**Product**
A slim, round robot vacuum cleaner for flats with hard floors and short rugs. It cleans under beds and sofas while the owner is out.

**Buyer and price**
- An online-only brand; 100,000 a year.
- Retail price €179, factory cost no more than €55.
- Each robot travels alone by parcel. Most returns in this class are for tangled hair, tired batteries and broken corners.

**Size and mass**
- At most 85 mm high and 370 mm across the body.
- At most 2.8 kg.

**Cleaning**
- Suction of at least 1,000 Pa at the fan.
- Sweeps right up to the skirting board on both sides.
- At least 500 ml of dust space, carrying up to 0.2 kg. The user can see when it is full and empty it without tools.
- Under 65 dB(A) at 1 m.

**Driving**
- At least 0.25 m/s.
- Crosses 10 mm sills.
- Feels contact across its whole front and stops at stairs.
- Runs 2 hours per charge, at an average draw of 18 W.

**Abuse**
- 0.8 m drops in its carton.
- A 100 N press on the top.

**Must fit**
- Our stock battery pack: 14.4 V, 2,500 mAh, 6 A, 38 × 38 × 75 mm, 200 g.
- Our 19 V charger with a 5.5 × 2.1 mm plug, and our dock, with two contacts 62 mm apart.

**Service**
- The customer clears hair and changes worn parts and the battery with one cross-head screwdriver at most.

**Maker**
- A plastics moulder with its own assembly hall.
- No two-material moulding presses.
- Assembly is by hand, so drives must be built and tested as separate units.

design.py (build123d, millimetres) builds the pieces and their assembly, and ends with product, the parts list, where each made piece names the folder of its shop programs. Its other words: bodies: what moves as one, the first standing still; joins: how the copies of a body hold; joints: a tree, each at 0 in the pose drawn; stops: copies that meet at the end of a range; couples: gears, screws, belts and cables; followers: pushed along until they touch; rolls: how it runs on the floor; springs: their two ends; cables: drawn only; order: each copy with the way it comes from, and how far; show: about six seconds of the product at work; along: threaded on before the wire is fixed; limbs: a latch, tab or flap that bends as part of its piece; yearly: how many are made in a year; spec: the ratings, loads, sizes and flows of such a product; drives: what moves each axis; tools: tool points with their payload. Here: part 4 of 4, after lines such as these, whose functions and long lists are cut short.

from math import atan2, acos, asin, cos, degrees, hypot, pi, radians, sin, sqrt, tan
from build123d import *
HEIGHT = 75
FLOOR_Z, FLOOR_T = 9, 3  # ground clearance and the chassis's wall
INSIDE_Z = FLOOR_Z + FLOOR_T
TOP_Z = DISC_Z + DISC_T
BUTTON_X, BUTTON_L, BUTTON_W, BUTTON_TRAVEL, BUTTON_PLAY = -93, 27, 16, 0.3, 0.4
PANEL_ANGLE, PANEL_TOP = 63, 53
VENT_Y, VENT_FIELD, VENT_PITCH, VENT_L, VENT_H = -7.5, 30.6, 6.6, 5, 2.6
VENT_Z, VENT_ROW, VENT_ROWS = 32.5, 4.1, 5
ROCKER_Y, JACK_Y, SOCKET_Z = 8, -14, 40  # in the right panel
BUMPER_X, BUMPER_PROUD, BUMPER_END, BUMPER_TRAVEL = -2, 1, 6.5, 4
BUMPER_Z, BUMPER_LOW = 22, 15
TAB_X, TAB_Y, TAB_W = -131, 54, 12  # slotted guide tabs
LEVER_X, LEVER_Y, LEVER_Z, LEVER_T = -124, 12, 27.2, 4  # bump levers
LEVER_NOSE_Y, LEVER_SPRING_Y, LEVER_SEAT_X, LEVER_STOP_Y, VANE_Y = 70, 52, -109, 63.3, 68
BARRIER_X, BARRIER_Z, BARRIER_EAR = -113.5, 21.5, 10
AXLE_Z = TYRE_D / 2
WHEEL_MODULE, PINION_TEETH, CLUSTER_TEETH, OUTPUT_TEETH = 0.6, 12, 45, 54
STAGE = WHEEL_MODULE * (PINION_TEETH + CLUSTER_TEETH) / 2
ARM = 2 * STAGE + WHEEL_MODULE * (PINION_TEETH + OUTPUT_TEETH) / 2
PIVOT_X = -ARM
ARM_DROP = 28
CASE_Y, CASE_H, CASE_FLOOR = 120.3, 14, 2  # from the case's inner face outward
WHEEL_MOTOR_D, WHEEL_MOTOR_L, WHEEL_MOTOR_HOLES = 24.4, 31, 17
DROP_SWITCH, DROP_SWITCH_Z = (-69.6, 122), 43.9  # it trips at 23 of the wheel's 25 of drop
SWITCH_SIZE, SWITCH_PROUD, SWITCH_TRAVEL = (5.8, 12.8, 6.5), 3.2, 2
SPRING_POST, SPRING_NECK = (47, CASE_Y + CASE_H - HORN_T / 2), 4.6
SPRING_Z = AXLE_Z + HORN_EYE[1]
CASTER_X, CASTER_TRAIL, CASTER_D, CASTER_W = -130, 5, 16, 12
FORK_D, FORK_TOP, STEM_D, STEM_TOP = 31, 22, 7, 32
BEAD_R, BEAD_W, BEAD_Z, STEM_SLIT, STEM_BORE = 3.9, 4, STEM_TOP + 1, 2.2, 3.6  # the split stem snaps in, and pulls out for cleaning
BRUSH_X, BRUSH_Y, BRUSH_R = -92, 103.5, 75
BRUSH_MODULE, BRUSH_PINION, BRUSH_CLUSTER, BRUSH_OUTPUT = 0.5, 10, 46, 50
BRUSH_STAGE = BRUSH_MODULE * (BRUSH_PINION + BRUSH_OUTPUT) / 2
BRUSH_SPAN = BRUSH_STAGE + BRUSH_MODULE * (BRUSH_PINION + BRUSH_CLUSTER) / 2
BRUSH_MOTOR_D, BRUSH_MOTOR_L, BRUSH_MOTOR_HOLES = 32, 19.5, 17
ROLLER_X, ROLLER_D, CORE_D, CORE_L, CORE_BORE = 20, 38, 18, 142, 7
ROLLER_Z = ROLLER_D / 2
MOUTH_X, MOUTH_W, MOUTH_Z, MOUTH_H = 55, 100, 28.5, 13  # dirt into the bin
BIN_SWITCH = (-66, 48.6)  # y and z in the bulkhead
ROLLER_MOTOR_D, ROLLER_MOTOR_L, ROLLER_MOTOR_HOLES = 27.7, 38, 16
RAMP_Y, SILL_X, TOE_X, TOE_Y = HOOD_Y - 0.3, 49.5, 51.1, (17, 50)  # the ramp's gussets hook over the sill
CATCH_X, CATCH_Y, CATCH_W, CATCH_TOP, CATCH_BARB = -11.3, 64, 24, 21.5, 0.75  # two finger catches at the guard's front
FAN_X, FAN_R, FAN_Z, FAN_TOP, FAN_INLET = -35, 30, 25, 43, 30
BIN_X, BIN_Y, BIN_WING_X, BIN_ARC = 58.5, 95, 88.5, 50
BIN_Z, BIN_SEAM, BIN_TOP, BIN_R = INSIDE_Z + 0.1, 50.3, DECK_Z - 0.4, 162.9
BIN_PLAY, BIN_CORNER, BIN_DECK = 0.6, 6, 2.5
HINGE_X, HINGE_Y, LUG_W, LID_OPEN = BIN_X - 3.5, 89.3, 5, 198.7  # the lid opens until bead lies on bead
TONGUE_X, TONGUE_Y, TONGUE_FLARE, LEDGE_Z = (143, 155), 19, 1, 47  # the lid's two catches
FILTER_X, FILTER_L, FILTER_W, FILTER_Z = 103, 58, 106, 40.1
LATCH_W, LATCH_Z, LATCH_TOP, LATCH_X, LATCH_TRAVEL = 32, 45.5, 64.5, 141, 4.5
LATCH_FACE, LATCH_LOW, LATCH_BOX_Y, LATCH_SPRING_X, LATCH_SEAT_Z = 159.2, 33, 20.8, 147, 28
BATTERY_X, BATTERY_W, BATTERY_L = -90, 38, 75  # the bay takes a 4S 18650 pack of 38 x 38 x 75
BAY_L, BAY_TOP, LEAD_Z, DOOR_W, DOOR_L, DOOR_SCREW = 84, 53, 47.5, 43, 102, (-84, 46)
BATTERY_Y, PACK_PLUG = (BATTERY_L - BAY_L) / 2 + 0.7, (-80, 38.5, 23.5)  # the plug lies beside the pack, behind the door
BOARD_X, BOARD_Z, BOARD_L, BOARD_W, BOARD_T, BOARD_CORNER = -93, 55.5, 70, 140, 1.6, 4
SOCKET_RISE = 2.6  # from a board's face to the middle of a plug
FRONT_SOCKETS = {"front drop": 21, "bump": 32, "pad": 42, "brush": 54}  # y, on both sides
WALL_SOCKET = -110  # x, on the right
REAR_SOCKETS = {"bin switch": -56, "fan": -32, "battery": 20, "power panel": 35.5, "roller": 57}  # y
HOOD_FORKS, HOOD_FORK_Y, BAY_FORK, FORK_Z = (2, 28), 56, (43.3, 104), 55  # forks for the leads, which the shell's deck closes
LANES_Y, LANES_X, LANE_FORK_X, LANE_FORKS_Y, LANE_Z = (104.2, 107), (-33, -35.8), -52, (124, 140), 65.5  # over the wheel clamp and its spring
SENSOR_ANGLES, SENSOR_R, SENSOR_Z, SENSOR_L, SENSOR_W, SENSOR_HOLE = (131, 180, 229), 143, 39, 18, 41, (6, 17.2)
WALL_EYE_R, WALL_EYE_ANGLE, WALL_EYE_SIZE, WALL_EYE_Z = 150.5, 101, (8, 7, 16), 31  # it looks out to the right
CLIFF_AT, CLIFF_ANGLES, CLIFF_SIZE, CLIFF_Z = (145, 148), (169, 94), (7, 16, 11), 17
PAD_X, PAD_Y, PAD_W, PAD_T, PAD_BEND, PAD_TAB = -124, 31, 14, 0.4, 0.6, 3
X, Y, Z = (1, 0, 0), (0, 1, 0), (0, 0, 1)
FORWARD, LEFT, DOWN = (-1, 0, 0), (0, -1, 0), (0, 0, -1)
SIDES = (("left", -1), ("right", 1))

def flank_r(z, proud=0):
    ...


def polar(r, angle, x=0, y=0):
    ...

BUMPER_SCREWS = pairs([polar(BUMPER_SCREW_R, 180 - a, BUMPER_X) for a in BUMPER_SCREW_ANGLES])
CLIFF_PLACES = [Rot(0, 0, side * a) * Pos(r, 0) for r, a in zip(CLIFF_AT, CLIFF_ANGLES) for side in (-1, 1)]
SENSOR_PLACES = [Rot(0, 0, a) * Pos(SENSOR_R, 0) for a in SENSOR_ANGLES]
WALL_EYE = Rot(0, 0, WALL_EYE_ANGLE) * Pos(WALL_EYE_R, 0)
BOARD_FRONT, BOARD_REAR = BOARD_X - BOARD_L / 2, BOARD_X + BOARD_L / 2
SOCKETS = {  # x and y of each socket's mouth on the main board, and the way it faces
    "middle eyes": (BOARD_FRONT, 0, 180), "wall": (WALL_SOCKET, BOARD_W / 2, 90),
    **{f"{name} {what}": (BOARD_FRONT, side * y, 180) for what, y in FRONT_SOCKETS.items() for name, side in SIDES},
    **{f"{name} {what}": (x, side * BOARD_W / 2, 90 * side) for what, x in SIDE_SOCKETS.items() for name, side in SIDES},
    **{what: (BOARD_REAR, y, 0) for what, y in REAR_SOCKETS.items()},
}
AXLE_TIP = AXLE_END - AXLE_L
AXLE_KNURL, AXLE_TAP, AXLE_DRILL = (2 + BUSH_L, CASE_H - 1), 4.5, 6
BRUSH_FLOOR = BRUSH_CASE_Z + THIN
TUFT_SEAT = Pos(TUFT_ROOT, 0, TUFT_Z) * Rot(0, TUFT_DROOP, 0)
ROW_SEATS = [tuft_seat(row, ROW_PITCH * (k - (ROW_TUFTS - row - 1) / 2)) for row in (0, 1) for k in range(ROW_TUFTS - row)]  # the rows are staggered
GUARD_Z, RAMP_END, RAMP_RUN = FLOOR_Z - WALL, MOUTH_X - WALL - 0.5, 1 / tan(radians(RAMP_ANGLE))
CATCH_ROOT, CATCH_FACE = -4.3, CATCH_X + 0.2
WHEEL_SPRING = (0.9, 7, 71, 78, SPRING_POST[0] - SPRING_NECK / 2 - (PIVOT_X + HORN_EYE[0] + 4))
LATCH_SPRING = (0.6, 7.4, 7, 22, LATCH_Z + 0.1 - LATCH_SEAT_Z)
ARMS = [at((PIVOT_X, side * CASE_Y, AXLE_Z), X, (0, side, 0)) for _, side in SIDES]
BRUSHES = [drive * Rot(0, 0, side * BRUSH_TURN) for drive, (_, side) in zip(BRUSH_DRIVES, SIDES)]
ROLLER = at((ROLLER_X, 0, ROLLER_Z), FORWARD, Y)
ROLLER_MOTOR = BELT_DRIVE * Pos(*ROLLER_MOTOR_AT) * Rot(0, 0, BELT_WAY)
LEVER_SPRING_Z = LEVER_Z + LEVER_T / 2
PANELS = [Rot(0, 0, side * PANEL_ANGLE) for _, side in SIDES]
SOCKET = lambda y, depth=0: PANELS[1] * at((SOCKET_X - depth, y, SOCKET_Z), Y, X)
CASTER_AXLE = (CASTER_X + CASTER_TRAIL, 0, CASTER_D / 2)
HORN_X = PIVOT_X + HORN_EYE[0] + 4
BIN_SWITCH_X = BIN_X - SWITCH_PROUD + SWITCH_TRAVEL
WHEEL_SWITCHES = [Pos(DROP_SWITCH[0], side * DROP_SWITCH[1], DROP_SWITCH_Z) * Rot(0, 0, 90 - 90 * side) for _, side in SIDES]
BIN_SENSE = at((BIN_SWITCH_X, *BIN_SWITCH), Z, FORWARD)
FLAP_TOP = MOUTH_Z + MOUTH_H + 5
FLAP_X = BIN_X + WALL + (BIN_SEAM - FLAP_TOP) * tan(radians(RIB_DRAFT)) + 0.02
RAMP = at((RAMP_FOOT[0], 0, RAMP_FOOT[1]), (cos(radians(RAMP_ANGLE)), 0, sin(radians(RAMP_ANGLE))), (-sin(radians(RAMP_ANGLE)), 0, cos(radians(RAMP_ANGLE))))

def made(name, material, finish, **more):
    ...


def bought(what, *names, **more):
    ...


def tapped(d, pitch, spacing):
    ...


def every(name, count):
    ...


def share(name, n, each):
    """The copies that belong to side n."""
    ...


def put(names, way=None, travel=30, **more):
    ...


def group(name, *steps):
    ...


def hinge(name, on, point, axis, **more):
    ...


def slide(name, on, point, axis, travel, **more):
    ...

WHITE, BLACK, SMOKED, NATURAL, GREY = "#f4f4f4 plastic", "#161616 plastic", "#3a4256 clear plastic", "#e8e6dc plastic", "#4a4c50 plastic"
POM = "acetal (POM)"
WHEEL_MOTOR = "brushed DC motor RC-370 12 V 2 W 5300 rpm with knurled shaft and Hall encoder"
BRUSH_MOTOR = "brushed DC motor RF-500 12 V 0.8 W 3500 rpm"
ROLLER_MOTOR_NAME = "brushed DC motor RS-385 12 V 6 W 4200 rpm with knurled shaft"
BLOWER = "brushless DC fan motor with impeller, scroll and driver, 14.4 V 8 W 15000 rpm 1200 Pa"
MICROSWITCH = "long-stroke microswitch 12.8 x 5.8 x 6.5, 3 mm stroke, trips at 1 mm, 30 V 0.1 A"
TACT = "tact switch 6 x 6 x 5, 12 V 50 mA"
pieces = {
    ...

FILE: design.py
    **made("Charge pad", "brass C260", "nickel", set=True), **made("Main board", "FR4", "green"), **made("Sensor board", "FR4", "green"),
    **made("Sensor holder", "ABS", BLACK),
    **made("Bumper", "ABS", WHITE), **made("Bumper window", "PC", "#1c1a1e plastic"), **made("Bumper strip", "rubber EPDM", "black rubber"),
    **made("Bumper skirt", "ABS", BLACK), **made("Bump lever", POM, NATURAL), **made("Lever spring", "stainless steel 304", "stainless steel"),
    **made("Left wheel case", "ABS", GREY), **made("Right wheel case", "ABS", GREY), **made("Wheel cover", "ABS", GREY),
    **made("Wheel pinion", "PA6", NATURAL), **made("Wheel cluster", POM, NATURAL), **made("Wheel gear", "PA6", NATURAL),
    **made("Wheel axle", "cold-heading steel C10C", "nickel", threads=[{"male": False, "d": 2, "pitch": 0.4, "from": [0, 0, AXLE_TIP], "to": [0, 0, AXLE_TIP + AXLE_TAP]}]),
    **made("Axle bush", "sintered bronze", "bronze"), **made("Wheel hub", "ABS", GREY), **made("Tyre", "TPE", "black rubber"),
    **made("Left wheel clamp", POM, GREY), **made("Right wheel clamp", POM, GREY), **made("Wheel spring", "stainless steel 304", "stainless steel"),
    **made("Caster fork", POM, BLACK), **made("Caster roller", "PA6", NATURAL),
    **made("Brush case", "PA6", "#2f4f9e plastic"), **made("Brush lid", "PA6", "#2f4f9e plastic"), **made("Brush cluster", "PA6", NATURAL),
    **made("Brush gear", POM, NATURAL), **made("Brush hub", "PP", BLACK), **made("Brush felt", "felt", "grey felt"),
    **made("Roller housing", "ABS", BLACK), **made("Bin gasket", "foam", "dark grey foam"), **made("Belt case", "ABS", GREY), **made("Belt cover", "PA6", GREY),
    **made("Motor pulley", POM, BLACK), **made("Roller pulley", POM, NATURAL), **made("Roller felt", "felt", "grey felt"),
    **made("Roller core", "ABS", "#f08a1c plastic"), **made("Roller blade", "TPE", "dark grey rubber"), **made("Drive plug", POM, NATURAL),
    **made("Idle plug", POM, NATURAL), **made("Roller cap", POM, GREY), **made("Roller guard", "ABS", GREY), **made("Scraper", "rubber NBR", "black rubber"),
    **made("Fan gasket", "foam", "dark grey foam"), **made("Exhaust foam", "foam", "dark grey foam"), **made("Duct", "ABS", NATURAL), **made("Duct lid", "ABS", NATURAL),
    **made("Exhaust duct", "ABS", BLACK), **made("Exhaust lid", "ABS", BLACK), **made("Exhaust gasket", "foam", "dark grey foam"), **made("Vent gasket", "foam", "dark grey foam"),
    **made("Bin tub", "PC", SMOKED), **made("Bin lid", "PC", SMOKED), **made("Bin tray", "PP", "#3f86e0 plastic"), **made("Filter frame", "PP", GREY),
    **made("Duct gasket", "foam", "dark grey foam"), **made("Lid seal", "foam", "dark grey foam"), **made("Filter gasket", "foam", "dark grey foam"),
    **made("Filter foam", "foam", "dark grey foam"), **made("Inlet flap", "rubber NBR", "black rubber", flexible=True),
    **made("Bin latch", "ABS", "#f07f12 plastic"), **made("Latch spring", "stainless steel 304", "stainless steel"),
    # All tapping screws are ordered with a No. 1 cross recess, so that one screwdriver fits them
    **bought("TAPPING 2.9x16", "Shell screw"),
    **bought("TAPPING 2.9x9.5", "Board screw", "Clamp screw", "Brush case screw", "Belt case screw", "Duct screw"),
    **bought("countersunk tapping screw 2.9 x 9.5", "Door screw", "Housing screw", material="steel", finish="zinc steel", grams=0.4,
             threads=[{"male": True, "d": 2.9, "pitch": -1.3, "from": [0, 0, -1.6], "to": [0, 0, -9.5]}]),
    **bought("TAPPING 2.2x9.5", "Sensor screw"),
    **bought("TAPPING 2.2x6.5", "Bumper screw", "Barrier screw", "Wheel cover screw", "Brush lid screw", "Brush screw", "Belt cover screw"),
    **bought("TAPPING 2.2x6.5", "Tray screw", material="stainless steel 304", finish="stainless steel"),  # the bin is rinsed
    **bought("flange head tapping screw 2.9 x 8", "Tab screw", "Lever screw", "Spring screw", "Exhaust screw", "Fan screw", "Latch screw",
             material="stainless steel 304", finish="stainless steel", grams=0.8,
             threads=[{"male": True, "d": 2.9, "pitch": -1.3, "from": [0, 0, 0], "to": [0, 0, -8]}]),
    # The machine screws come with a locking patch on their threads
    **bought("ISO7045 M3x5", "Wheel motor screw"), **bought("ISO7045 M2x4", "Brush motor screw"), **bought("ISO7045 M2.5x5", "Roller motor screw"),
    **bought("ISO7045 M2x5", "Hub screw"),
    **{name: {"bought": f"hardened stainless pin {size}, knurled at one end", "material": "stainless steel 420", "finish": "stainless steel"}
       for name, size in (("Wheel gear pin", "2 x 16"), ("Brush gear pin", "2 x 14"), ("Lid pin", "2 x 10"), ("Caster pin", "2 x 28"), ("Idle pin", "3 x 12"))},
    **bought("BEARING 6800", "Drive bearing outer", "Drive bearing inner"), **bought("BEARING 623", "Idle bearing outer", "Idle bearing inner"),
    **bought(WHEEL_MOTOR, "Wheel motor", material="steel", finish="zinc steel", grams=38, threads=tapped(3, 0.5, WHEEL_MOTOR_HOLES)),
    **bought(WHEEL_MOTOR, "Wheel rotor", material="steel", finish="blackened steel", grams=20),
    **bought(BRUSH_MOTOR, "Brush motor", material="steel", finish="zinc steel", grams=32, threads=tapped(2, 0.4, BRUSH_MOTOR_HOLES)),
    **bought(BRUSH_MOTOR, "Brush rotor", material="steel", finish="steel", grams=15),
    **bought(ROLLER_MOTOR_NAME, "Roller motor", material="steel", finish="zinc steel", grams=50, threads=tapped(2.5, 0.45, ROLLER_MOTOR_HOLES)),
    **bought(ROLLER_MOTOR_NAME, "Roller rotor", material="steel", finish="steel", grams=32),
    **bought("brass motor pinion, module 0.5, 10 teeth, bore 2", "Brush pinion", material="brass", finish="brass"),
    **bought("timing belt 123-1.5GT-5", "Belt", material="rubber", finish="black rubber", flexible=True),
    **bought(BLOWER, "Fan", material="PBT", finish=BLACK, grams=75), **bought(BLOWER, "Fan impeller", material="PBT", finish="#8a8d92 plastic", grams=25),
    **bought("rubber grommet 5.4 x 7.6 x 2", "Fan grommet", material="rubber", finish="black rubber"),
    **bought("lithium-ion battery pack 4S1P 18650, 14.4 V 2500 mAh, 6 A continuous, with protection board and NTC thermistor", "Battery", material="cells", finish="#2a6fc9 plastic", grams=200),
    **bought("keyed wire-to-wire connector, 3 ways at 3 mm, 8.5 A", "Battery plug", material="PA6", finish=NATURAL, grams=1),
    **bought("infrared drop sensor module 3.3 V 20 mA with socket", "Drop sensor", material="PC", finish="#2a2024 plastic", grams=2),
    **bought("infrared wall sensor module 3.3 V 20 mA with socket", "Wall sensor", material="PC", finish="#2a2024 plastic", grams=2),
    **bought("slotted light barrier 3.3 V 20 mA with flange and lead", "Light barrier", material="PC", finish=BLACK, grams=1),
    **bought(MICROSWITCH, "Wheel switch", "Bin switch", material="PBT", finish=BLACK, grams=0.6),
    **bought(MICROSWITCH, "Wheel switch plunger", "Bin switch plunger", material="PBT", finish="red plastic", grams=0.02),
    **bought(TACT, "Start switch", material="PBT", finish=BLACK, grams=0.2), **bought(TACT, "Start switch plunger", material="PBT", finish=BLACK, grams=0.05),
    **bought("SWITCH rocker", "Main switch"), **bought("JACK 5.5x2.1", "Charging jack"),
    **bought("panel nut M8 x 1, 11 across flats", "Jack nut", material="brass", finish="nickel", threads=[{"male": False, "d": 8, "pitch": 1, "from": [0, 0, 0], "to": [0, 0, 2]}]),
    **bought("nylon bristle tuft 2.8 x 66 with wire anchor", "Tuft", material="nylon", finish="#242424 plastic", flexible=True, grams=0.4),
    **bought("nylon bristle tuft 2.8 x 14 with wire anchor", "Roller tuft", material="nylon", finish="#242424 plastic", flexible=True, grams=0.07),
    **bought("nylon filter mesh, 0.3 thick", "Filter mesh", material="nylon", finish="white plastic", grams=1),
    **bought("pleated HEPA filter pack 103 x 55 x 10", "Pleated filter", material="paper", finish="white paper", grams=9),
    **bought("self-adhesive label 38 x 16", "Label", material="PET", finish="white plastic", flexible=True, grams=0.1),
}

ROLLER_TUFTS = every("Roller tuft", len(ROW_SEATS))
bodies = {
    "frame": ["Chassis-1"],
    "button": ["Button-1", "Start switch plunger-1"],
    "bumper": ["Bumper-1", "Bumper window-1", "Bumper strip-1", "Bumper skirt-1", *every("Bumper screw", len(BUMPER_SCREWS))],
    "caster": ["Caster fork-1", "Caster pin-1"],
    "caster roller": ["Caster roller-1"],
    "roller": ["Roller core-1", *ROLLER_TUFTS, *every("Roller blade", 2), "Drive plug-1", "Idle plug-1", "Idle pin-1", "Idle bearing inner-1",
               "Roller pulley-1", "Drive bearing inner-1"],
    "roller rotor": ["Roller rotor-1", "Motor pulley-1"],
    "fan": ["Fan impeller-1"],
    "bin": ["Bin tub-1", "Inlet flap-1", "Label-1", "Latch spring-1", *every("Lid pin", 2)],
    "bin switch": ["Bin switch plunger-1"],
    "latch": ["Bin latch-1", "Latch screw-1"],
    "lid": ["Bin lid-1", "Bin tray-1", *every("Tray screw", 6), "Filter frame-1", "Filter mesh-1", "Filter foam-1", "Pleated filter-1", "Filter gasket-1", "Lid seal-1"],
}
BIN_OUT, TONGUE_BEND = 225, 2.5
TONGUES_BENT = {f"{name} lid catch": TONGUE_BEND for name, _ in SIDES}
joints = [
    slide("button", "frame", (BUTTON_X, 0, TOP_Z), DOWN, BUTTON_TRAVEL),
    slide("bumper", "frame", (TAB_X, 0, BUMPER_Z), X, BUMPER_TRAVEL),  # hit off centre, it also yaws 1 degree in its slots
    hinge("caster", "frame", (CASTER_X, 0, FORK_TOP), Z),
    hinge("caster roller", "caster", CASTER_AXLE, LEFT),
    hinge("roller", "frame", (ROLLER_X, 0, ROLLER_Z), LEFT),
    hinge("roller rotor", "frame", ROLLER_MOTOR.position, LEFT),
    hinge("fan", "frame", (FAN_X, 0, FAN_Z), DOWN),
    slide("bin", "frame", (BIN_X, 0, BIN_Z), X, BIN_OUT, comes_out=True, after={"latch": LATCH_TRAVEL}),
    slide("bin switch", "frame", BIN_SENSE.position, X, SWITCH_TRAVEL),
    slide("latch", "bin", (LATCH_SPRING_X, 0, LATCH_Z), DOWN, LATCH_TRAVEL),
    hinge("lid", "bin", (HINGE_X, 0, BIN_SEAM), LEFT, range=[0, LID_OPEN], after={"latch": LATCH_TRAVEL, "bin": BIN_OUT, **TONGUES_BENT}, lifted=True,
          holds_by=["Bin lid-1", "Bin tub-1"]),  # it is opened over a waste bin; its ramps bend the catches by themselves
]
joins = [
    ["Top disc-1", "Shell-1", "glue"],  # double-sided tape, as on gaskets, felts, flap, scraper, strip and label
    ["Bumper window-1", "Bumper-1", "snap"], ["Bumper strip-1", "Bumper-1", "glue"],
    ["Main switch-1", "Switch panel-1", "snap"], ["Start switch-1", "Main board-1", "solder"], ["Caster pin-1", "Caster fork-1", "press"],
    *[[sensor, "Chassis-1", "press"] for sensor in (*every("Drop sensor", 4), "Wall sensor-1")],
    *[[pad, "Chassis-1", "stake"] for pad in every("Charge pad", 2)],  # two tabs each, folded over
    ["Bin gasket-1", "Roller housing-1", "glue"], ["Bin switch-1", "Roller housing-1", "press"], ["Roller guard-1", "Chassis-1", "snap"], ["Scraper-1", "Roller guard-1", "glue"],
    ["Drive bearing outer-1", "Belt case-1", "press"], ["Roller pulley-1", "Drive bearing inner-1", "press"], ["Motor pulley-1", "Roller rotor-1", "press"],
    ["Roller felt-1", "Belt case-1", "glue"], ["Idle bearing outer-1", "Roller cap-1", "press"], ["Idle pin-1", "Idle plug-1", "press"], ["Idle pin-1", "Idle bearing inner-1", "press"],
    *[[bundle, "Roller core-1", "press"] for bundle in ROLLER_TUFTS],  # a tufting machine drives each in on its wire anchor
    ["Drive plug-1", "Roller core-1", "press"], ["Idle plug-1", "Roller core-1", "press"], ["Duct gasket-1", "Roller housing-1", "glue"],
    ["Fan gasket-1", "Fan-1", "glue"], ["Duct lid-1", "Duct-1", "weld"], ["Exhaust lid-1", "Exhaust duct-1", "weld"],
    ["Exhaust foam-1", "Exhaust duct-1", "glue"], ["Exhaust gasket-1", "Fan-1", "glue"], ["Vent gasket-1", "Vent panel-1", "glue"],
    *[[pin, "Bin tub-1", "press"] for pin in every("Lid pin", 2)],
    ["Inlet flap-1", "Bin tub-1", "glue"], ["Label-1", "Bin tub-1", "glue"], ["Filter frame-1", "Bin tray-1", "snap"],
    ["Lid seal-1", "Bin lid-1", "glue"], ["Filter gasket-1", "Pleated filter-1", "glue"],
]
couples = [{"follows": "roller rotor", "drive": "roller", "between": ["Motor pulley-1", "Roller pulley-1"], "belt": "Belt-1"}]
stops = [
    {"joint": "bumper", "at": 0, "between": ["Bumper skirt-1", "Chassis-1"]}, {"joint": "bumper", "at": BUMPER_TRAVEL, "between": ["Bumper skirt-1", "Chassis-1"]},
    {"joint": "latch", "at": 0, "between": ["Latch screw-1", "Bin tub-1"]}, {"joint": "latch", "at": LATCH_TRAVEL, "between": ["Bin latch-1", "Bin tub-1"]},
    {"joint": "lid", "at": 0, "between": ["Bin lid-1", "Bin tub-1"]}, {"joint": "lid", "at": LID_OPEN, "between": ["Bin lid-1", "Bin tub-1"]},
]
springs = [{"copy": "Latch spring-1", "from": ["bin", (LATCH_SPRING_X, 0, LATCH_SEAT_Z)], "to": ["latch", (LATCH_SPRING_X, 0, LATCH_SEAT_Z + LATCH_SPRING[4])]}]
followers = [{"joint": "bin switch", "between": ["Bin switch plunger-1", "Bin tub-1"], "toward": 1}]
drives = [
    {"joint": "roller", "by": ["Roller motor-1", "Roller rotor-1"], "rated": 0.04, "peak": 0.15, "speed": 7500},
    {"joint": "fan", "by": ["Fan-1", "Fan impeller-1"], "rated": 0.004, "peak": 0.008, "speed": 90000},
]
modules = []

for n, (name, side) in enumerate(SIDES, 1):
    one = lambda piece: f"{piece}-{n}"
    out, inward = (0, side, 0), (0, -side, 0)
    case, clamp = f"{name.title()} wheel case-1", f"{name.title()} wheel clamp-1"
    arm, wheel, rotor, first, second = (f"{name} {part}" for part in ("suspension", "wheel", "wheel rotor", "first cluster", "second cluster"))
    brush, brush_idler, brush_drive, bump, lifted = (f"{name} {part}" for part in ("brush", "brush cluster", "brush rotor", "bump lever", "wheel switch"))
    clusters, bushes, pins, tufts = share("Wheel cluster", n, 2), share("Axle bush", n, 2), share("Wheel gear pin", n, 2), share("Tuft", n, 3)
    on_arm = lambda x: (PIVOT_X + x, side * CASE_Y, AXLE_Z)
    on_brush = lambda x: (BRUSH_X, side * (BRUSH_Y - x), BRUSH_FLOOR)
    bodies |= {
        arm: [case, one("Wheel cover"), one("Wheel motor"), *bushes, *pins, *share("Wheel cover screw", n, 3), *share("Wheel motor screw", n, 2)],
        wheel: [one("Wheel gear"), one("Wheel axle"), one("Wheel hub"), one("Hub screw"), one("Tyre")],
        rotor: [one("Wheel rotor"), one("Wheel pinion")], first: clusters[:1], second: clusters[1:],
        brush: [one("Brush gear"), one("Brush hub"), one("Brush screw"), *tufts], brush_idler: [one("Brush cluster")],
        brush_drive: [one("Brush rotor"), one("Brush pinion")], bump: [one("Bump lever")], lifted: [one("Wheel switch plunger")],
    }
    joints += [
        hinge(arm, "frame", on_arm(0), Y, range=[0, ARM_DROP], lifted=True, holds_by="load"),
        hinge(wheel, arm, on_arm(ARM), LEFT), hinge(second, arm, on_arm(2 * STAGE), LEFT), hinge(first, arm, on_arm(STAGE), LEFT), hinge(rotor, arm, on_arm(0), LEFT),
        hinge(brush, "frame", on_brush(0), (0, 0, side)), hinge(brush_idler, "frame", on_brush(BRUSH_STAGE), (0, 0, side)),
        hinge(brush_drive, "frame", on_brush(BRUSH_SPAN), (0, 0, side)),
        hinge(bump, "frame", (LEVER_X, side * LEVER_Y, LEVER_Z), (0, 0, -side), range=[0, 5]),
        slide(lifted, "frame", WHEEL_SWITCHES[n - 1].position, Z, SWITCH_TRAVEL),
    ]
    couples += [
        {"follows": second, "drive": wheel, "ratio": -OUTPUT_TEETH / PINION_TEETH, "between": [clusters[1], one("Wheel gear")]},
        {"follows": first, "drive": second, "ratio": -CLUSTER_TEETH / PINION_TEETH, "between": clusters},
        {"follows": rotor, "drive": first, "ratio": -CLUSTER_TEETH / PINION_TEETH, "between": [one("Wheel pinion"), clusters[0]]},
        {"follows": brush_idler, "drive": brush, "ratio": -BRUSH_OUTPUT / BRUSH_PINION, "between": [one("Brush cluster"), one("Brush gear")]},
        {"follows": brush_drive, "drive": brush_idler, "ratio": -BRUSH_CLUSTER / BRUSH_PINION, "between": [one("Brush pinion"), one("Brush cluster")]},
    ]
    followers += [{"joint": bump, "between": [one("Bump lever"), "Bumper-1"], "toward": -1}, {"joint": lifted, "between": [one("Wheel switch plunger"), case], "toward": -1}]
    stops += [{"joint": arm, "at": angle, "between": [case, clamp]} for angle in (0, ARM_DROP)]
    springs += [
        {"copy": one("Wheel spring"), "from": [arm, (HORN_X, side * SPRING_POST[1], SPRING_Z)], "to": ["frame", (HORN_X + WHEEL_SPRING[4], side * SPRING_POST[1], SPRING_Z)]},
        {"copy": one("Lever spring"), "from": [bump, (LEVER_X + 1.5, side * LEVER_SPRING_Y, LEVER_SPRING_Z)], "to": ["frame", (LEVER_SEAT_X, side * LEVER_SPRING_Y, LEVER_SPRING_Z)]},
    ]
    drives += [
        {"joint": wheel, "by": [one("Wheel motor"), one("Wheel rotor")], "rated": 0.1, "peak": 0.35, "speed": 500},
        {"joint": brush, "by": [one("Brush motor"), one("Brush rotor")], "rated": 0.03, "peak": 0.1, "speed": 900},
    ]
    joins += [[a, b, "press"] for a, b in (
        (bushes[0], case), (bushes[1], one("Wheel cover")), (pins[0], case), (pins[1], case), (one("Wheel pinion"), one("Wheel rotor")),
        (one("Wheel gear"), one("Wheel axle")), (one("Tyre"), one("Wheel hub")), (one("Wheel switch"), clamp),
        (one("Brush gear pin"), one("Brush case")), (one("Brush pinion"), one("Brush rotor")),
        *[(bundle, one("Brush hub")) for bundle in tufts])]  # each tuft's wire anchor bites into its hole
    joins.append([one("Brush felt"), one("Brush case"), "glue"])
    modules += [
        group(f"{name} axle", put(one("Wheel gear")), put(one("Wheel axle"), out, 35)),
        group(f"{name} cover", put(one("Wheel cover")), put(bushes[1], inward)),
        group(f"{name} road wheel", put(one("Wheel hub")), put(one("Tyre"), out)),
        group(f"{name} wheel module", put(case), put([bushes[0], *pins], out), put([one("Wheel motor"), one("Wheel rotor")], inward, 45),
              put(share("Wheel motor screw", n, 2), out), put(one("Wheel pinion"), out), put(clusters[0], out), put(clusters[1], out),
              put(f"@{name} axle", out, 40), put(f"@{name} cover", out), put(share("Wheel cover screw", n, 3), out), put(f"@{name} road wheel", inward, 60),
              put(one("Hub screw"), inward)),
        group(f"{name} clamp", put(clamp), put([one("Wheel switch"), one("Wheel switch plunger")], DOWN)),
        group(f"{name} brush lid", put(one("Brush lid")), put([one("Brush motor"), one("Brush rotor")], Z),
              put(share("Brush motor screw", n, 2), DOWN), put(one("Brush pinion"), DOWN)),
        group(f"{name} brush drive", put(one("Brush case")), put(one("Brush gear pin"), Z), put(one("Brush gear"), Z), put(one("Brush cluster"), Z),
              put(f"@{name} brush lid", Z, 50), put(share("Brush lid screw", n, 2), Z)),
        group(f"{name} side brush", put(one("Brush hub")),
              *[put(bundle, (BRUSHES[n - 1] * Rot(0, 0, 120 * k) * TUFT_SEAT).x_axis.direction, 15) for k, bundle in enumerate(tufts)]),
    ]

both = lambda name: [f"@{side} {name}" for side, _ in SIDES]
OUTWARD = polar(1, PANEL_ANGLE) + (0,)
order = [
    *modules,
    group("belt drive", put("Belt case-1"), put(["Drive bearing outer-1", "Drive bearing inner-1"], Y), put(["Roller motor-1", "Roller rotor-1"], LEFT),
          put(every("Roller motor screw", 2), Y), put("Roller pulley-1", Y), put("Belt-1", Y), put("Motor pulley-1", Y), put("Belt cover-1", Y),
          put(every("Belt cover screw", 2), Y), put("Roller felt-1", LEFT)),
    group("cleaning head", put("Roller housing-1"), put("@belt drive", Y, 70), put(every("Belt case screw", 2), Z), put("Bin gasket-1", X),
          put("Duct gasket-1", FORWARD, 15), put(["Bin switch-1", "Bin switch plunger-1"], X)),
    group("end cap", put("Roller cap-1"), put(["Idle bearing outer-1", "Idle bearing inner-1"], Y)),
    group("brush roller", put("Roller core-1"), *[put(bundle, (ROLLER * seat).x_axis.direction, 10) for bundle, seat in zip(ROLLER_TUFTS, ROW_SEATS)],
          put("Drive plug-1", Y), put(every("Roller blade", 2), LEFT, CORE_L + 5), put("Idle plug-1", LEFT), put("Idle pin-1", LEFT), put("@end cap", LEFT)),
    group("guard", put("Roller guard-1"), put("Scraper-1", RAMP.z_axis.direction, 10)),
    group("caster wheel", put("Caster fork-1"), put("Caster roller-1", DOWN), put("Caster pin-1", Y, 35)),
    group("blower", put(["Fan-1", "Fan impeller-1"]), put(every("Fan grommet", 3), Z), put("Fan gasket-1", Z), put("Exhaust gasket-1", LEFT, 10)),
    group("air duct", put("Duct-1"), put("Duct lid-1", Z)),
    group("exhaust", put("Exhaust duct-1"), put("Exhaust foam-1", Z, 40), put("Exhaust lid-1", Z)),
    group("vent", put("Vent panel-1"), put("Vent gasket-1", (*polar(-1, -PANEL_ANGLE), 0), 10)),
    group("controller", put("Main board-1"), put(["Start switch-1", "Start switch plunger-1"], Z)),
    group("power panel", put("Switch panel-1"), put(["Main switch-1", "Charging jack-1"], OUTWARD), put("Jack nut-1", [-v for v in OUTWARD])),
    group("bumper front", put("Bumper-1"), put("Bumper window-1", X, 180), put("Bumper strip-1", FORWARD)),
    group("filter", put("Filter frame-1"), put("Filter mesh-1", Z), put("Filter foam-1", Z), put("Pleated filter-1", Z), put("Filter gasket-1", Z)),
    group("bin top", put("Bin lid-1"), put("Bin tray-1", DOWN), put(every("Tray screw", 6), DOWN), put("Lid seal-1", DOWN), put("@filter", DOWN)),
    group("dust bin", put("Bin tub-1"), put("Inlet flap-1", path=[[5, 0, 0], [0, 0, 40]]), put("Latch spring-1", Z), put("Bin latch-1", Z), put("Latch screw-1", DOWN),
          put("@bin top", Z), put("Lid pin-1", LEFT, 14), put("Lid pin-2", Y, 14), put("Label-1", X)),
    put("Chassis-1"), put(every("Charge pad", 2), DOWN), put(every("Drop sensor", 4), Z), put("Wall sensor-1", Z),
    put("Bumper skirt-1", Z), put(every("Tab screw", 2), Z),
    put(every("Light barrier", 2), Z), put(every("Barrier screw", 2), Z), put(every("Bump lever", 2), Z), put(every("Lever screw", 2), Z), put(every("Lever spring", 2), Z),
    put("@cleaning head", Z, 80), put(every("Housing screw", 4), DOWN),
    *[put(drive, Z, 70) for drive in both("brush drive")], put(every("Brush case screw", 4), Z),
    put(every("Sensor board", 3), Z), put(every("Sensor holder", 3), Z), put(every("Sensor screw", 6), Z),
    put("@blower", Z, 60), put(every("Fan screw", 3), Z), put("@air duct", path=[[-2, 0, 2], [0, 0, 30]]), put(every("Duct screw", 2), Z),
    put("@vent", Z, 50), put("@exhaust", Z, 50), put(every("Exhaust screw", 2), Z),
    *[put(module, Z, 80) for module in both("wheel module")], *[put(clamp, Z, 40) for clamp in both("clamp")], put(every("Clamp screw", 4), Z),
    put(every("Wheel spring", 2), Z), put(every("Spring screw", 2), Z),
    put("@controller", Z), put(every("Board screw", 4), Z),
    put("@dust bin", X, 130),
    put("@power panel", Z, 50), put("Shell-1", Z, 60), put(every("Shell screw", 8), DOWN, 60),
    put("Button-1", Z), put("Top disc-1", Z), put("@bumper front", Z, 70), put(every("Bumper screw", len(BUMPER_SCREWS)), DOWN),
    put("Battery plug-1", DOWN, 50), put("Battery-1", DOWN, 50), put("Battery door-1", DOWN), put(every("Door screw", 2), DOWN),
    put("@brush roller", path=[[0, -5.8, 0], [0, 0, -45]]), put("@guard", path=[[-1, 0, 0], [0, 0, -30]], turn={"at": [SILL_X - 0.2, 0, FLOOR_Z], "axis": LEFT, "angle": 18}),
    put("@caster wheel", DOWN),
    put(every("Brush felt", 2), DOWN), *[put(brush, DOWN) for brush in both("side brush")], put(every("Brush screw", 2), DOWN),
]


def lead(d, colours, *corners, spread=(0, 0, 0), end_on="frame"):
    """A bundle of cores along straight runs, bent a little wider than three diameters; spread: from the end to either terminal."""
    points, colours = [Vector(corner) for corner in corners], colours.split()
    ways = [(b - a).normalized() for a, b in zip(points, points[1:])]
    ring = d / 2 / sin(pi / len(colours)) if len(colours) > 1 else 0
    cores = []
    for k, colour in enumerate(colours):
        aside = (Vector(Z).cross(ways[0]) * ring).rotate(Axis((0, 0, 0), ways[0]), 360 * k / len(colours))
        path = [(points[0] + aside, ways[0])]
        for point, before, after in zip(points[1:], ways, ways[1:]):
            turn = before.get_angle(after)
            reach = (3.1 * d + ring) * tan(radians(turn) / 2)
            path.append((point - before * reach + aside, before))
            aside = aside.rotate(Axis((0, 0, 0), before.cross(after)), turn)
            path.append((point + after * reach + aside, after))
        path = path if end_on == "frame" else path[:-1]
        path.append((points[-1] + (Vector(spread) * (1 if aside.dot(Vector(spread)) > 0 else -1) if any(spread) else aside), ways[-1]))
        through = [[end_on if n == len(path) else "frame", *[[round(v, 3) for v in vector] for vector in place]] for n, place in enumerate(path, 1)]
        cores.append({"d": d, "finish": f"{colour} rubber", "through": through})
    return cores


def plug(name, run, shift=0):
    """A plug's contacts in its socket on the main board, and the end of the straight run out of it."""
    x, y, way = SOCKETS[name]
    return (*polar(-5, way, x, y + shift), PLUG_Z), (*polar(run, way, x, y + shift), PLUG_Z)


def spot(place, *point):
    return tuple((place * Pos(*point)).position)


PLUG_Z = BOARD_Z + BOARD_T + SOCKET_RISE
EYES_Z, EYES_X = SENSOR_Z + BOARD_T + SOCKET_RISE, 4 - SENSOR_L / 2
SIGNAL, POWER, SUPPLY = 1, 1.4, 1.5  # 26, 22 and 20 AWG
TWO, THREE, FOUR, SIX = "red black", "red black yellow", "red black yellow white", "red black yellow white blue green"
UNDER_BOARD_Z = 51
ROLLER_TAGS = [spot(ROLLER_MOTOR, 0, way * 10.25, -ROLLER_MOTOR_L - 3) for way in (1, -1)]


def through_forks(z):
    """The power panel's leads run over the roller's hood, then between wheel well and bin bay."""
    return (HOOD_FORKS[0] - 10, HOOD_FORK_Y, z), (HOOD_FORKS[1] + 5, HOOD_FORK_Y, z), (BAY_FORK[0], 70, z), (BAY_FORK[0], BAY_FORK[1] + 7, z)


def over_spring(lane, side):
    """A sensor's lead runs through the wheel clamp's three forks."""
    x, y = LANES_X[lane], LANES_Y[lane]
    return [(x, side * along, z) for along, z in ((y, PLUG_Z), (112.5, PLUG_Z), (119.5, LANE_Z), (144.2 + 2.8 * lane, LANE_Z))]


# Rails. VBAT: the pack, 14.4 V 6 A, through the 8.5 A plug in its bay, a 10 A socket and the 7 A fuse; the 10 A rocker switch, on the power panel's lead,
#   makes it VM and cuts every drive. All drives at their limits take 5.4 A, the logic 0.1 A more.
#   VDOCK: 19 V 0.6 A from the pads' wires or the jack's lead, into the charger.
#   +3V3: an AP63203 converter, 3.3 V 2 A, fed through a diode each from VM and from the dock, so the controller can charge a flat pack; it cuts out at 12 V.
# Wheel motors: a DRV8870 each on VM, limited to 1 A; their Hall encoders go to timer inputs; one six-way lead a wheel.
# Side brush motors: an AO3400 each on VM, 0.3 A, with a common shunt; a pair each. Roller motor: a DRV8870 on VM, limited to 2.2 A, its shunt read by the controller; a pair.
# Fan: its own driver on VM, 0.6 A, with PWM and speed wires in a four-way lead.
# Sensor boards: +3V3, two pulse lines, an analogue input and a dock input; a six-way lead each. Drop and wall sensors: +3V3, a pulse line and an analogue
#   input; a four-way lead each. Light barriers: +3V3 and an input; a three-way lead each. Wheel and bin switches: an input and a pair each.
# Plugs that carry different things differ in pitch or ways: signals 1.5 mm, small motors and pads 2 mm, roller 2.5 mm, supply 3.96 mm.
# The start switch and the gyroscope are on the main board. No axis has a brake. All leads are hidden
cables = [
    *lead(SUPPLY, THREE, *plug("battery", 8), (BOARD_REAR + 8, PACK_PLUG[1], LEAD_Z), (*PACK_PLUG[:2], LEAD_Z), (*PACK_PLUG[:2], PACK_PLUG[2] + 18)),
    *lead(SUPPLY, THREE, (BATTERY_X - 6, BATTERY_Y + BATTERY_L / 2, 32), (BATTERY_X - 6, PACK_PLUG[1] + 1.1, 32), (BATTERY_X - 6, PACK_PLUG[1], 16), (*PACK_PLUG[:2], 16), PACK_PLUG),
    *lead(SUPPLY, "red orange", *plug("power panel", 18, -4), *through_forks(FORK_Z + 1.5),
          *[spot(SOCKET(ROCKER_Y), 0, *place) for place in ((12, -33), (0, -33), (0, -15))], spread=(*polar(3.5, PANEL_ANGLE + 90), 0)),
    *lead(POWER, TWO, *plug("power panel", 15, 4), *through_forks(PLUG_Z), (60, BAY_FORK[1] + 7, PLUG_Z),
          *[spot(SOCKET(JACK_Y), 0, *place) for place in ((14, -22), (0, -22), (0, -13))]),
    *[core for colour, shift, tag in zip(("red", "black"), (1, -1), ROLLER_TAGS)
      for core in lead(POWER, colour, *plug("roller", 12, shift), (-34, 50 + shift, 53), (*tag[:2], 53), tag)],
    *lead(SIGNAL, FOUR, *plug("fan", 13), (BOARD_REAR + 13, REAR_SOCKETS["fan"], 20), (*polar(14, 253, FAN_X), 20)),
    *lead(SIGNAL, TWO, *plug("bin switch", 58), (HOOD_FORKS[1] + 3, -HOOD_FORK_Y, FORK_Z + 2), (39, *BIN_SWITCH), (BIN_SWITCH_X - 9, *BIN_SWITCH), spread=(0, 5.08, 0)),
    *lead(SIGNAL, FOUR, *plug("wall", 20), (WALL_SOCKET + 17, LANES_Y[1], PLUG_Z), *over_spring(1, 1),
          *[spot(WALL_EYE, 0, y, z) for y, z in ((-11.5, LANE_Z), (-11.5, WALL_EYE_Z + 13), (-WALL_EYE_SIZE[1] / 2, WALL_EYE_Z + 13))]),
    *lead(SIGNAL, SIX, *plug("middle eyes", 8), (BOARD_FRONT - 8, 0, (PLUG_Z + EYES_Z) / 2), (BOARD_FRONT + 4, 0, (PLUG_Z + EYES_Z) / 2),
          (BOARD_FRONT + 4, 0, EYES_Z), (-SENSOR_R - EYES_X, 0, EYES_Z)),
]

for n, (name, side) in enumerate(SIDES):
    own = lambda *points: [(x, side * y, z) for x, y, z in points]
    front_drop, side_drop = (spot(CLIFF_PLACES[k], 0, 0, CLIFF_Z + CLIFF_SIZE[2]) for k in (n, n + 2))
    eyes, encoder = SENSOR_PLACES[2 - 2 * n], spot(ARMS[n], 8.5, 0, -WHEEL_MOTOR_L - 7.5)
    tag_y, lane = BRUSH_Y - BRUSH_SPAN - 10.5, BOARD_W / 2 + 5
    cables += [
        *lead(SIGNAL, SIX, *plug(f"{name} wheel", 5), *own((encoder[0], lane, PLUG_Z), (encoder[0], lane, AXLE_Z)), encoder, end_on=f"{name} suspension"),
        *lead(SIGNAL, TWO, *plug(f"{name} wheel switch", 4), *own((-114, 92, PLUG_Z), (-94, 112.5, PLUG_Z), (-80, DROP_SWITCH[1], PLUG_Z), (*DROP_SWITCH, PLUG_Z),
                                                                 (*DROP_SWITCH, DROP_SWITCH_Z + 9)), spread=(0, 5.08, 0)),
        *[core for colour, way in (("red", 1), ("black", -1))
          for core in lead(SIGNAL, colour, *plug(f"{name} brush", 7, side * way),
                           *own((BOARD_FRONT - 7, FRONT_SOCKETS["brush"] + way, UNDER_BOARD_Z), (-110, tag_y + 2.5 * way, UNDER_BOARD_Z),
                                (BRUSH_X + 3.25 * way - 3, tag_y + 2.5 * way, UNDER_BOARD_Z), (BRUSH_X + 3.25 * way, tag_y + way, UNDER_BOARD_Z)))],
        *lead(SIGNAL, SIX, *plug(f"{name} eyes", 9), spot(eyes, -23, 0, EYES_Z + 10), spot(eyes, -23, 0, EYES_Z), spot(eyes, EYES_X, 0, EYES_Z)),
        *lead(SIGNAL, FOUR, *plug(f"{name} front drop", BOARD_FRONT - front_drop[0]), (front_drop[0], side * FRONT_SOCKETS["front drop"], 48), (*front_drop[:2], 38), front_drop),
        *lead(SIGNAL, FOUR, *plug(f"{name} side drop", LANES_Y[0] - BOARD_W / 2), *over_spring(0, side), (*side_drop[:2], LANE_Z), side_drop),
        *lead(SIGNAL, THREE, *plug(f"{name} bump", 7),
              *own((BOARD_FRONT - 7, FRONT_SOCKETS["bump"], 45), (BARRIER_X, VANE_Y - 4.5, 45), (BARRIER_X, VANE_Y - 4.5, BARRIER_Z + 10.5))),
        *lead(POWER, "black" if side < 0 else "red", *plug(f"{name} pad", 9),
              *own((BOARD_FRONT - 9, FRONT_SOCKETS["pad"], 44), (PAD_X - 5, PAD_Y + 5, 33), (PAD_X - 5, PAD_Y + 5, INSIDE_Z + PAD_T))),
    ]

behind_vent = lambda depth: spot(PANELS[0], flank_r(SOCKET_Z, -depth), VENT_Y, VENT_Z + 2 * VENT_ROW)
product = {
    "name": "Robot vacuum cleaner",
    "yearly": 100000,
    "pieces": pieces,
    "bodies": bodies,
    "joins": joins,
    "joints": joints,
    "stops": stops,
    "couples": couples,
    "followers": followers,
    "springs": springs,
    "drives": drives,
    "cables": cables,
    "order": order,
    "limbs": [{"name": "inlet flap", "of": "Inlet flap-1", "box": [[-MOUTH_H - 8, -MOUTH_W, -1], [-4.5, MOUTH_W, 2]], "at": [FLAP_X + 0.3, 0, FLAP_TOP - 4.5], "axis": [0, -1, 0], "range": [0, 40]},
              *[{"name": f"{name} lid catch", "of": "Bin lid-1", "at": [sum(TONGUE_X) / 2, side * (TONGUE_Y - 1), BIN_TOP - BIN_DECK], "axis": [-side, 0, 0], "range": [0, TONGUE_BEND],
                 "box": [[TONGUE_X[0] - TONGUE_FLARE, side * (TONGUE_Y - 0.4) - 1.7, LEDGE_Z - 4], [TONGUE_X[1] + TONGUE_FLARE, side * (TONGUE_Y - 0.4) + 1.7, BIN_TOP - BIN_DECK - 0.5]]}
                for name, side in SIDES],
              *[{"name": f"{name} caster prong", "of": "Caster fork-1", "at": [CASTER_X, side * 2.3, FORK_TOP], "axis": [side, 0, 0], "range": [0, 2],
                 "box": [[-5, side * 2.7 - 2.2, FORK_TOP + 0.5], [5, side * 2.7 + 2.2, BEAD_Z + 3]]} for name, side in SIDES],
              *[{"name": f"{name} guard catch", "of": "Roller guard-1", "at": [CATCH_FACE + 2, side * CATCH_Y, CATCH_TOP], "axis": LEFT, "range": [0, 5.5],
                 "box": [[CATCH_X - 2, side * CATCH_Y - CATCH_W / 2 - 1, GUARD_Z - 1], [CATCH_FACE + 3.2, side * CATCH_Y + CATCH_W / 2 + 1, CATCH_TOP - 1.5]]} for name, side in SIDES]],
    "tools": [{"on": "Bin tub-1", "at": [FILTER_X, 0, MOUTH_Z], "payload_kg": 0.2}],
    "rolls": {"along": FORWARD, "wheels": [["left wheel", "Tyre-1"], ["right wheel", "Tyre-2"], ["caster roller", "Caster roller-1"]]},
    "show": [
        {"move": {"button": BUTTON_TRAVEL}, "seconds": 0.2},
        {"move": {"button": 0}, "seconds": 0.2},
        {"move": {"roll": 250, "left brush": 720, "right brush": 720, "roller": 1440, "fan": 3600}, "seconds": 2.2, "steady": True},
        {"move": {"bumper": BUMPER_TRAVEL}, "seconds": 0.2},
        {"move": {"bumper": 0, "roll": 120, "caster": 180, "left brush": 1080, "right brush": 1080, "roller": 2160, "fan": 5400}, "seconds": 1.1, "steady": True},
        {"move": {"latch": LATCH_TRAVEL}, "seconds": 0.3},
        {"move": {"bin": BIN_OUT}, "seconds": 1},
        {"move": TONGUES_BENT, "seconds": 0.1},
        {"move": {"lid": 110}, "seconds": 0.8},
    ],
    "spec": {"size": [330, 330, HEIGHT], "grams": 2500, "volts": 14.4, "watts": 18, "run_hours": 2,
             "flows": [{"of": "air", "in": [MOUTH_X - 10, 0, MOUTH_Z + 5], "out": behind_vent(5), "open": {"inlet flap": 40}, "bore": 5},
                       {"of": "air", "in": behind_vent(5), "out": behind_vent(1), "bore": 1.5}]},  # through the vent's slots
}
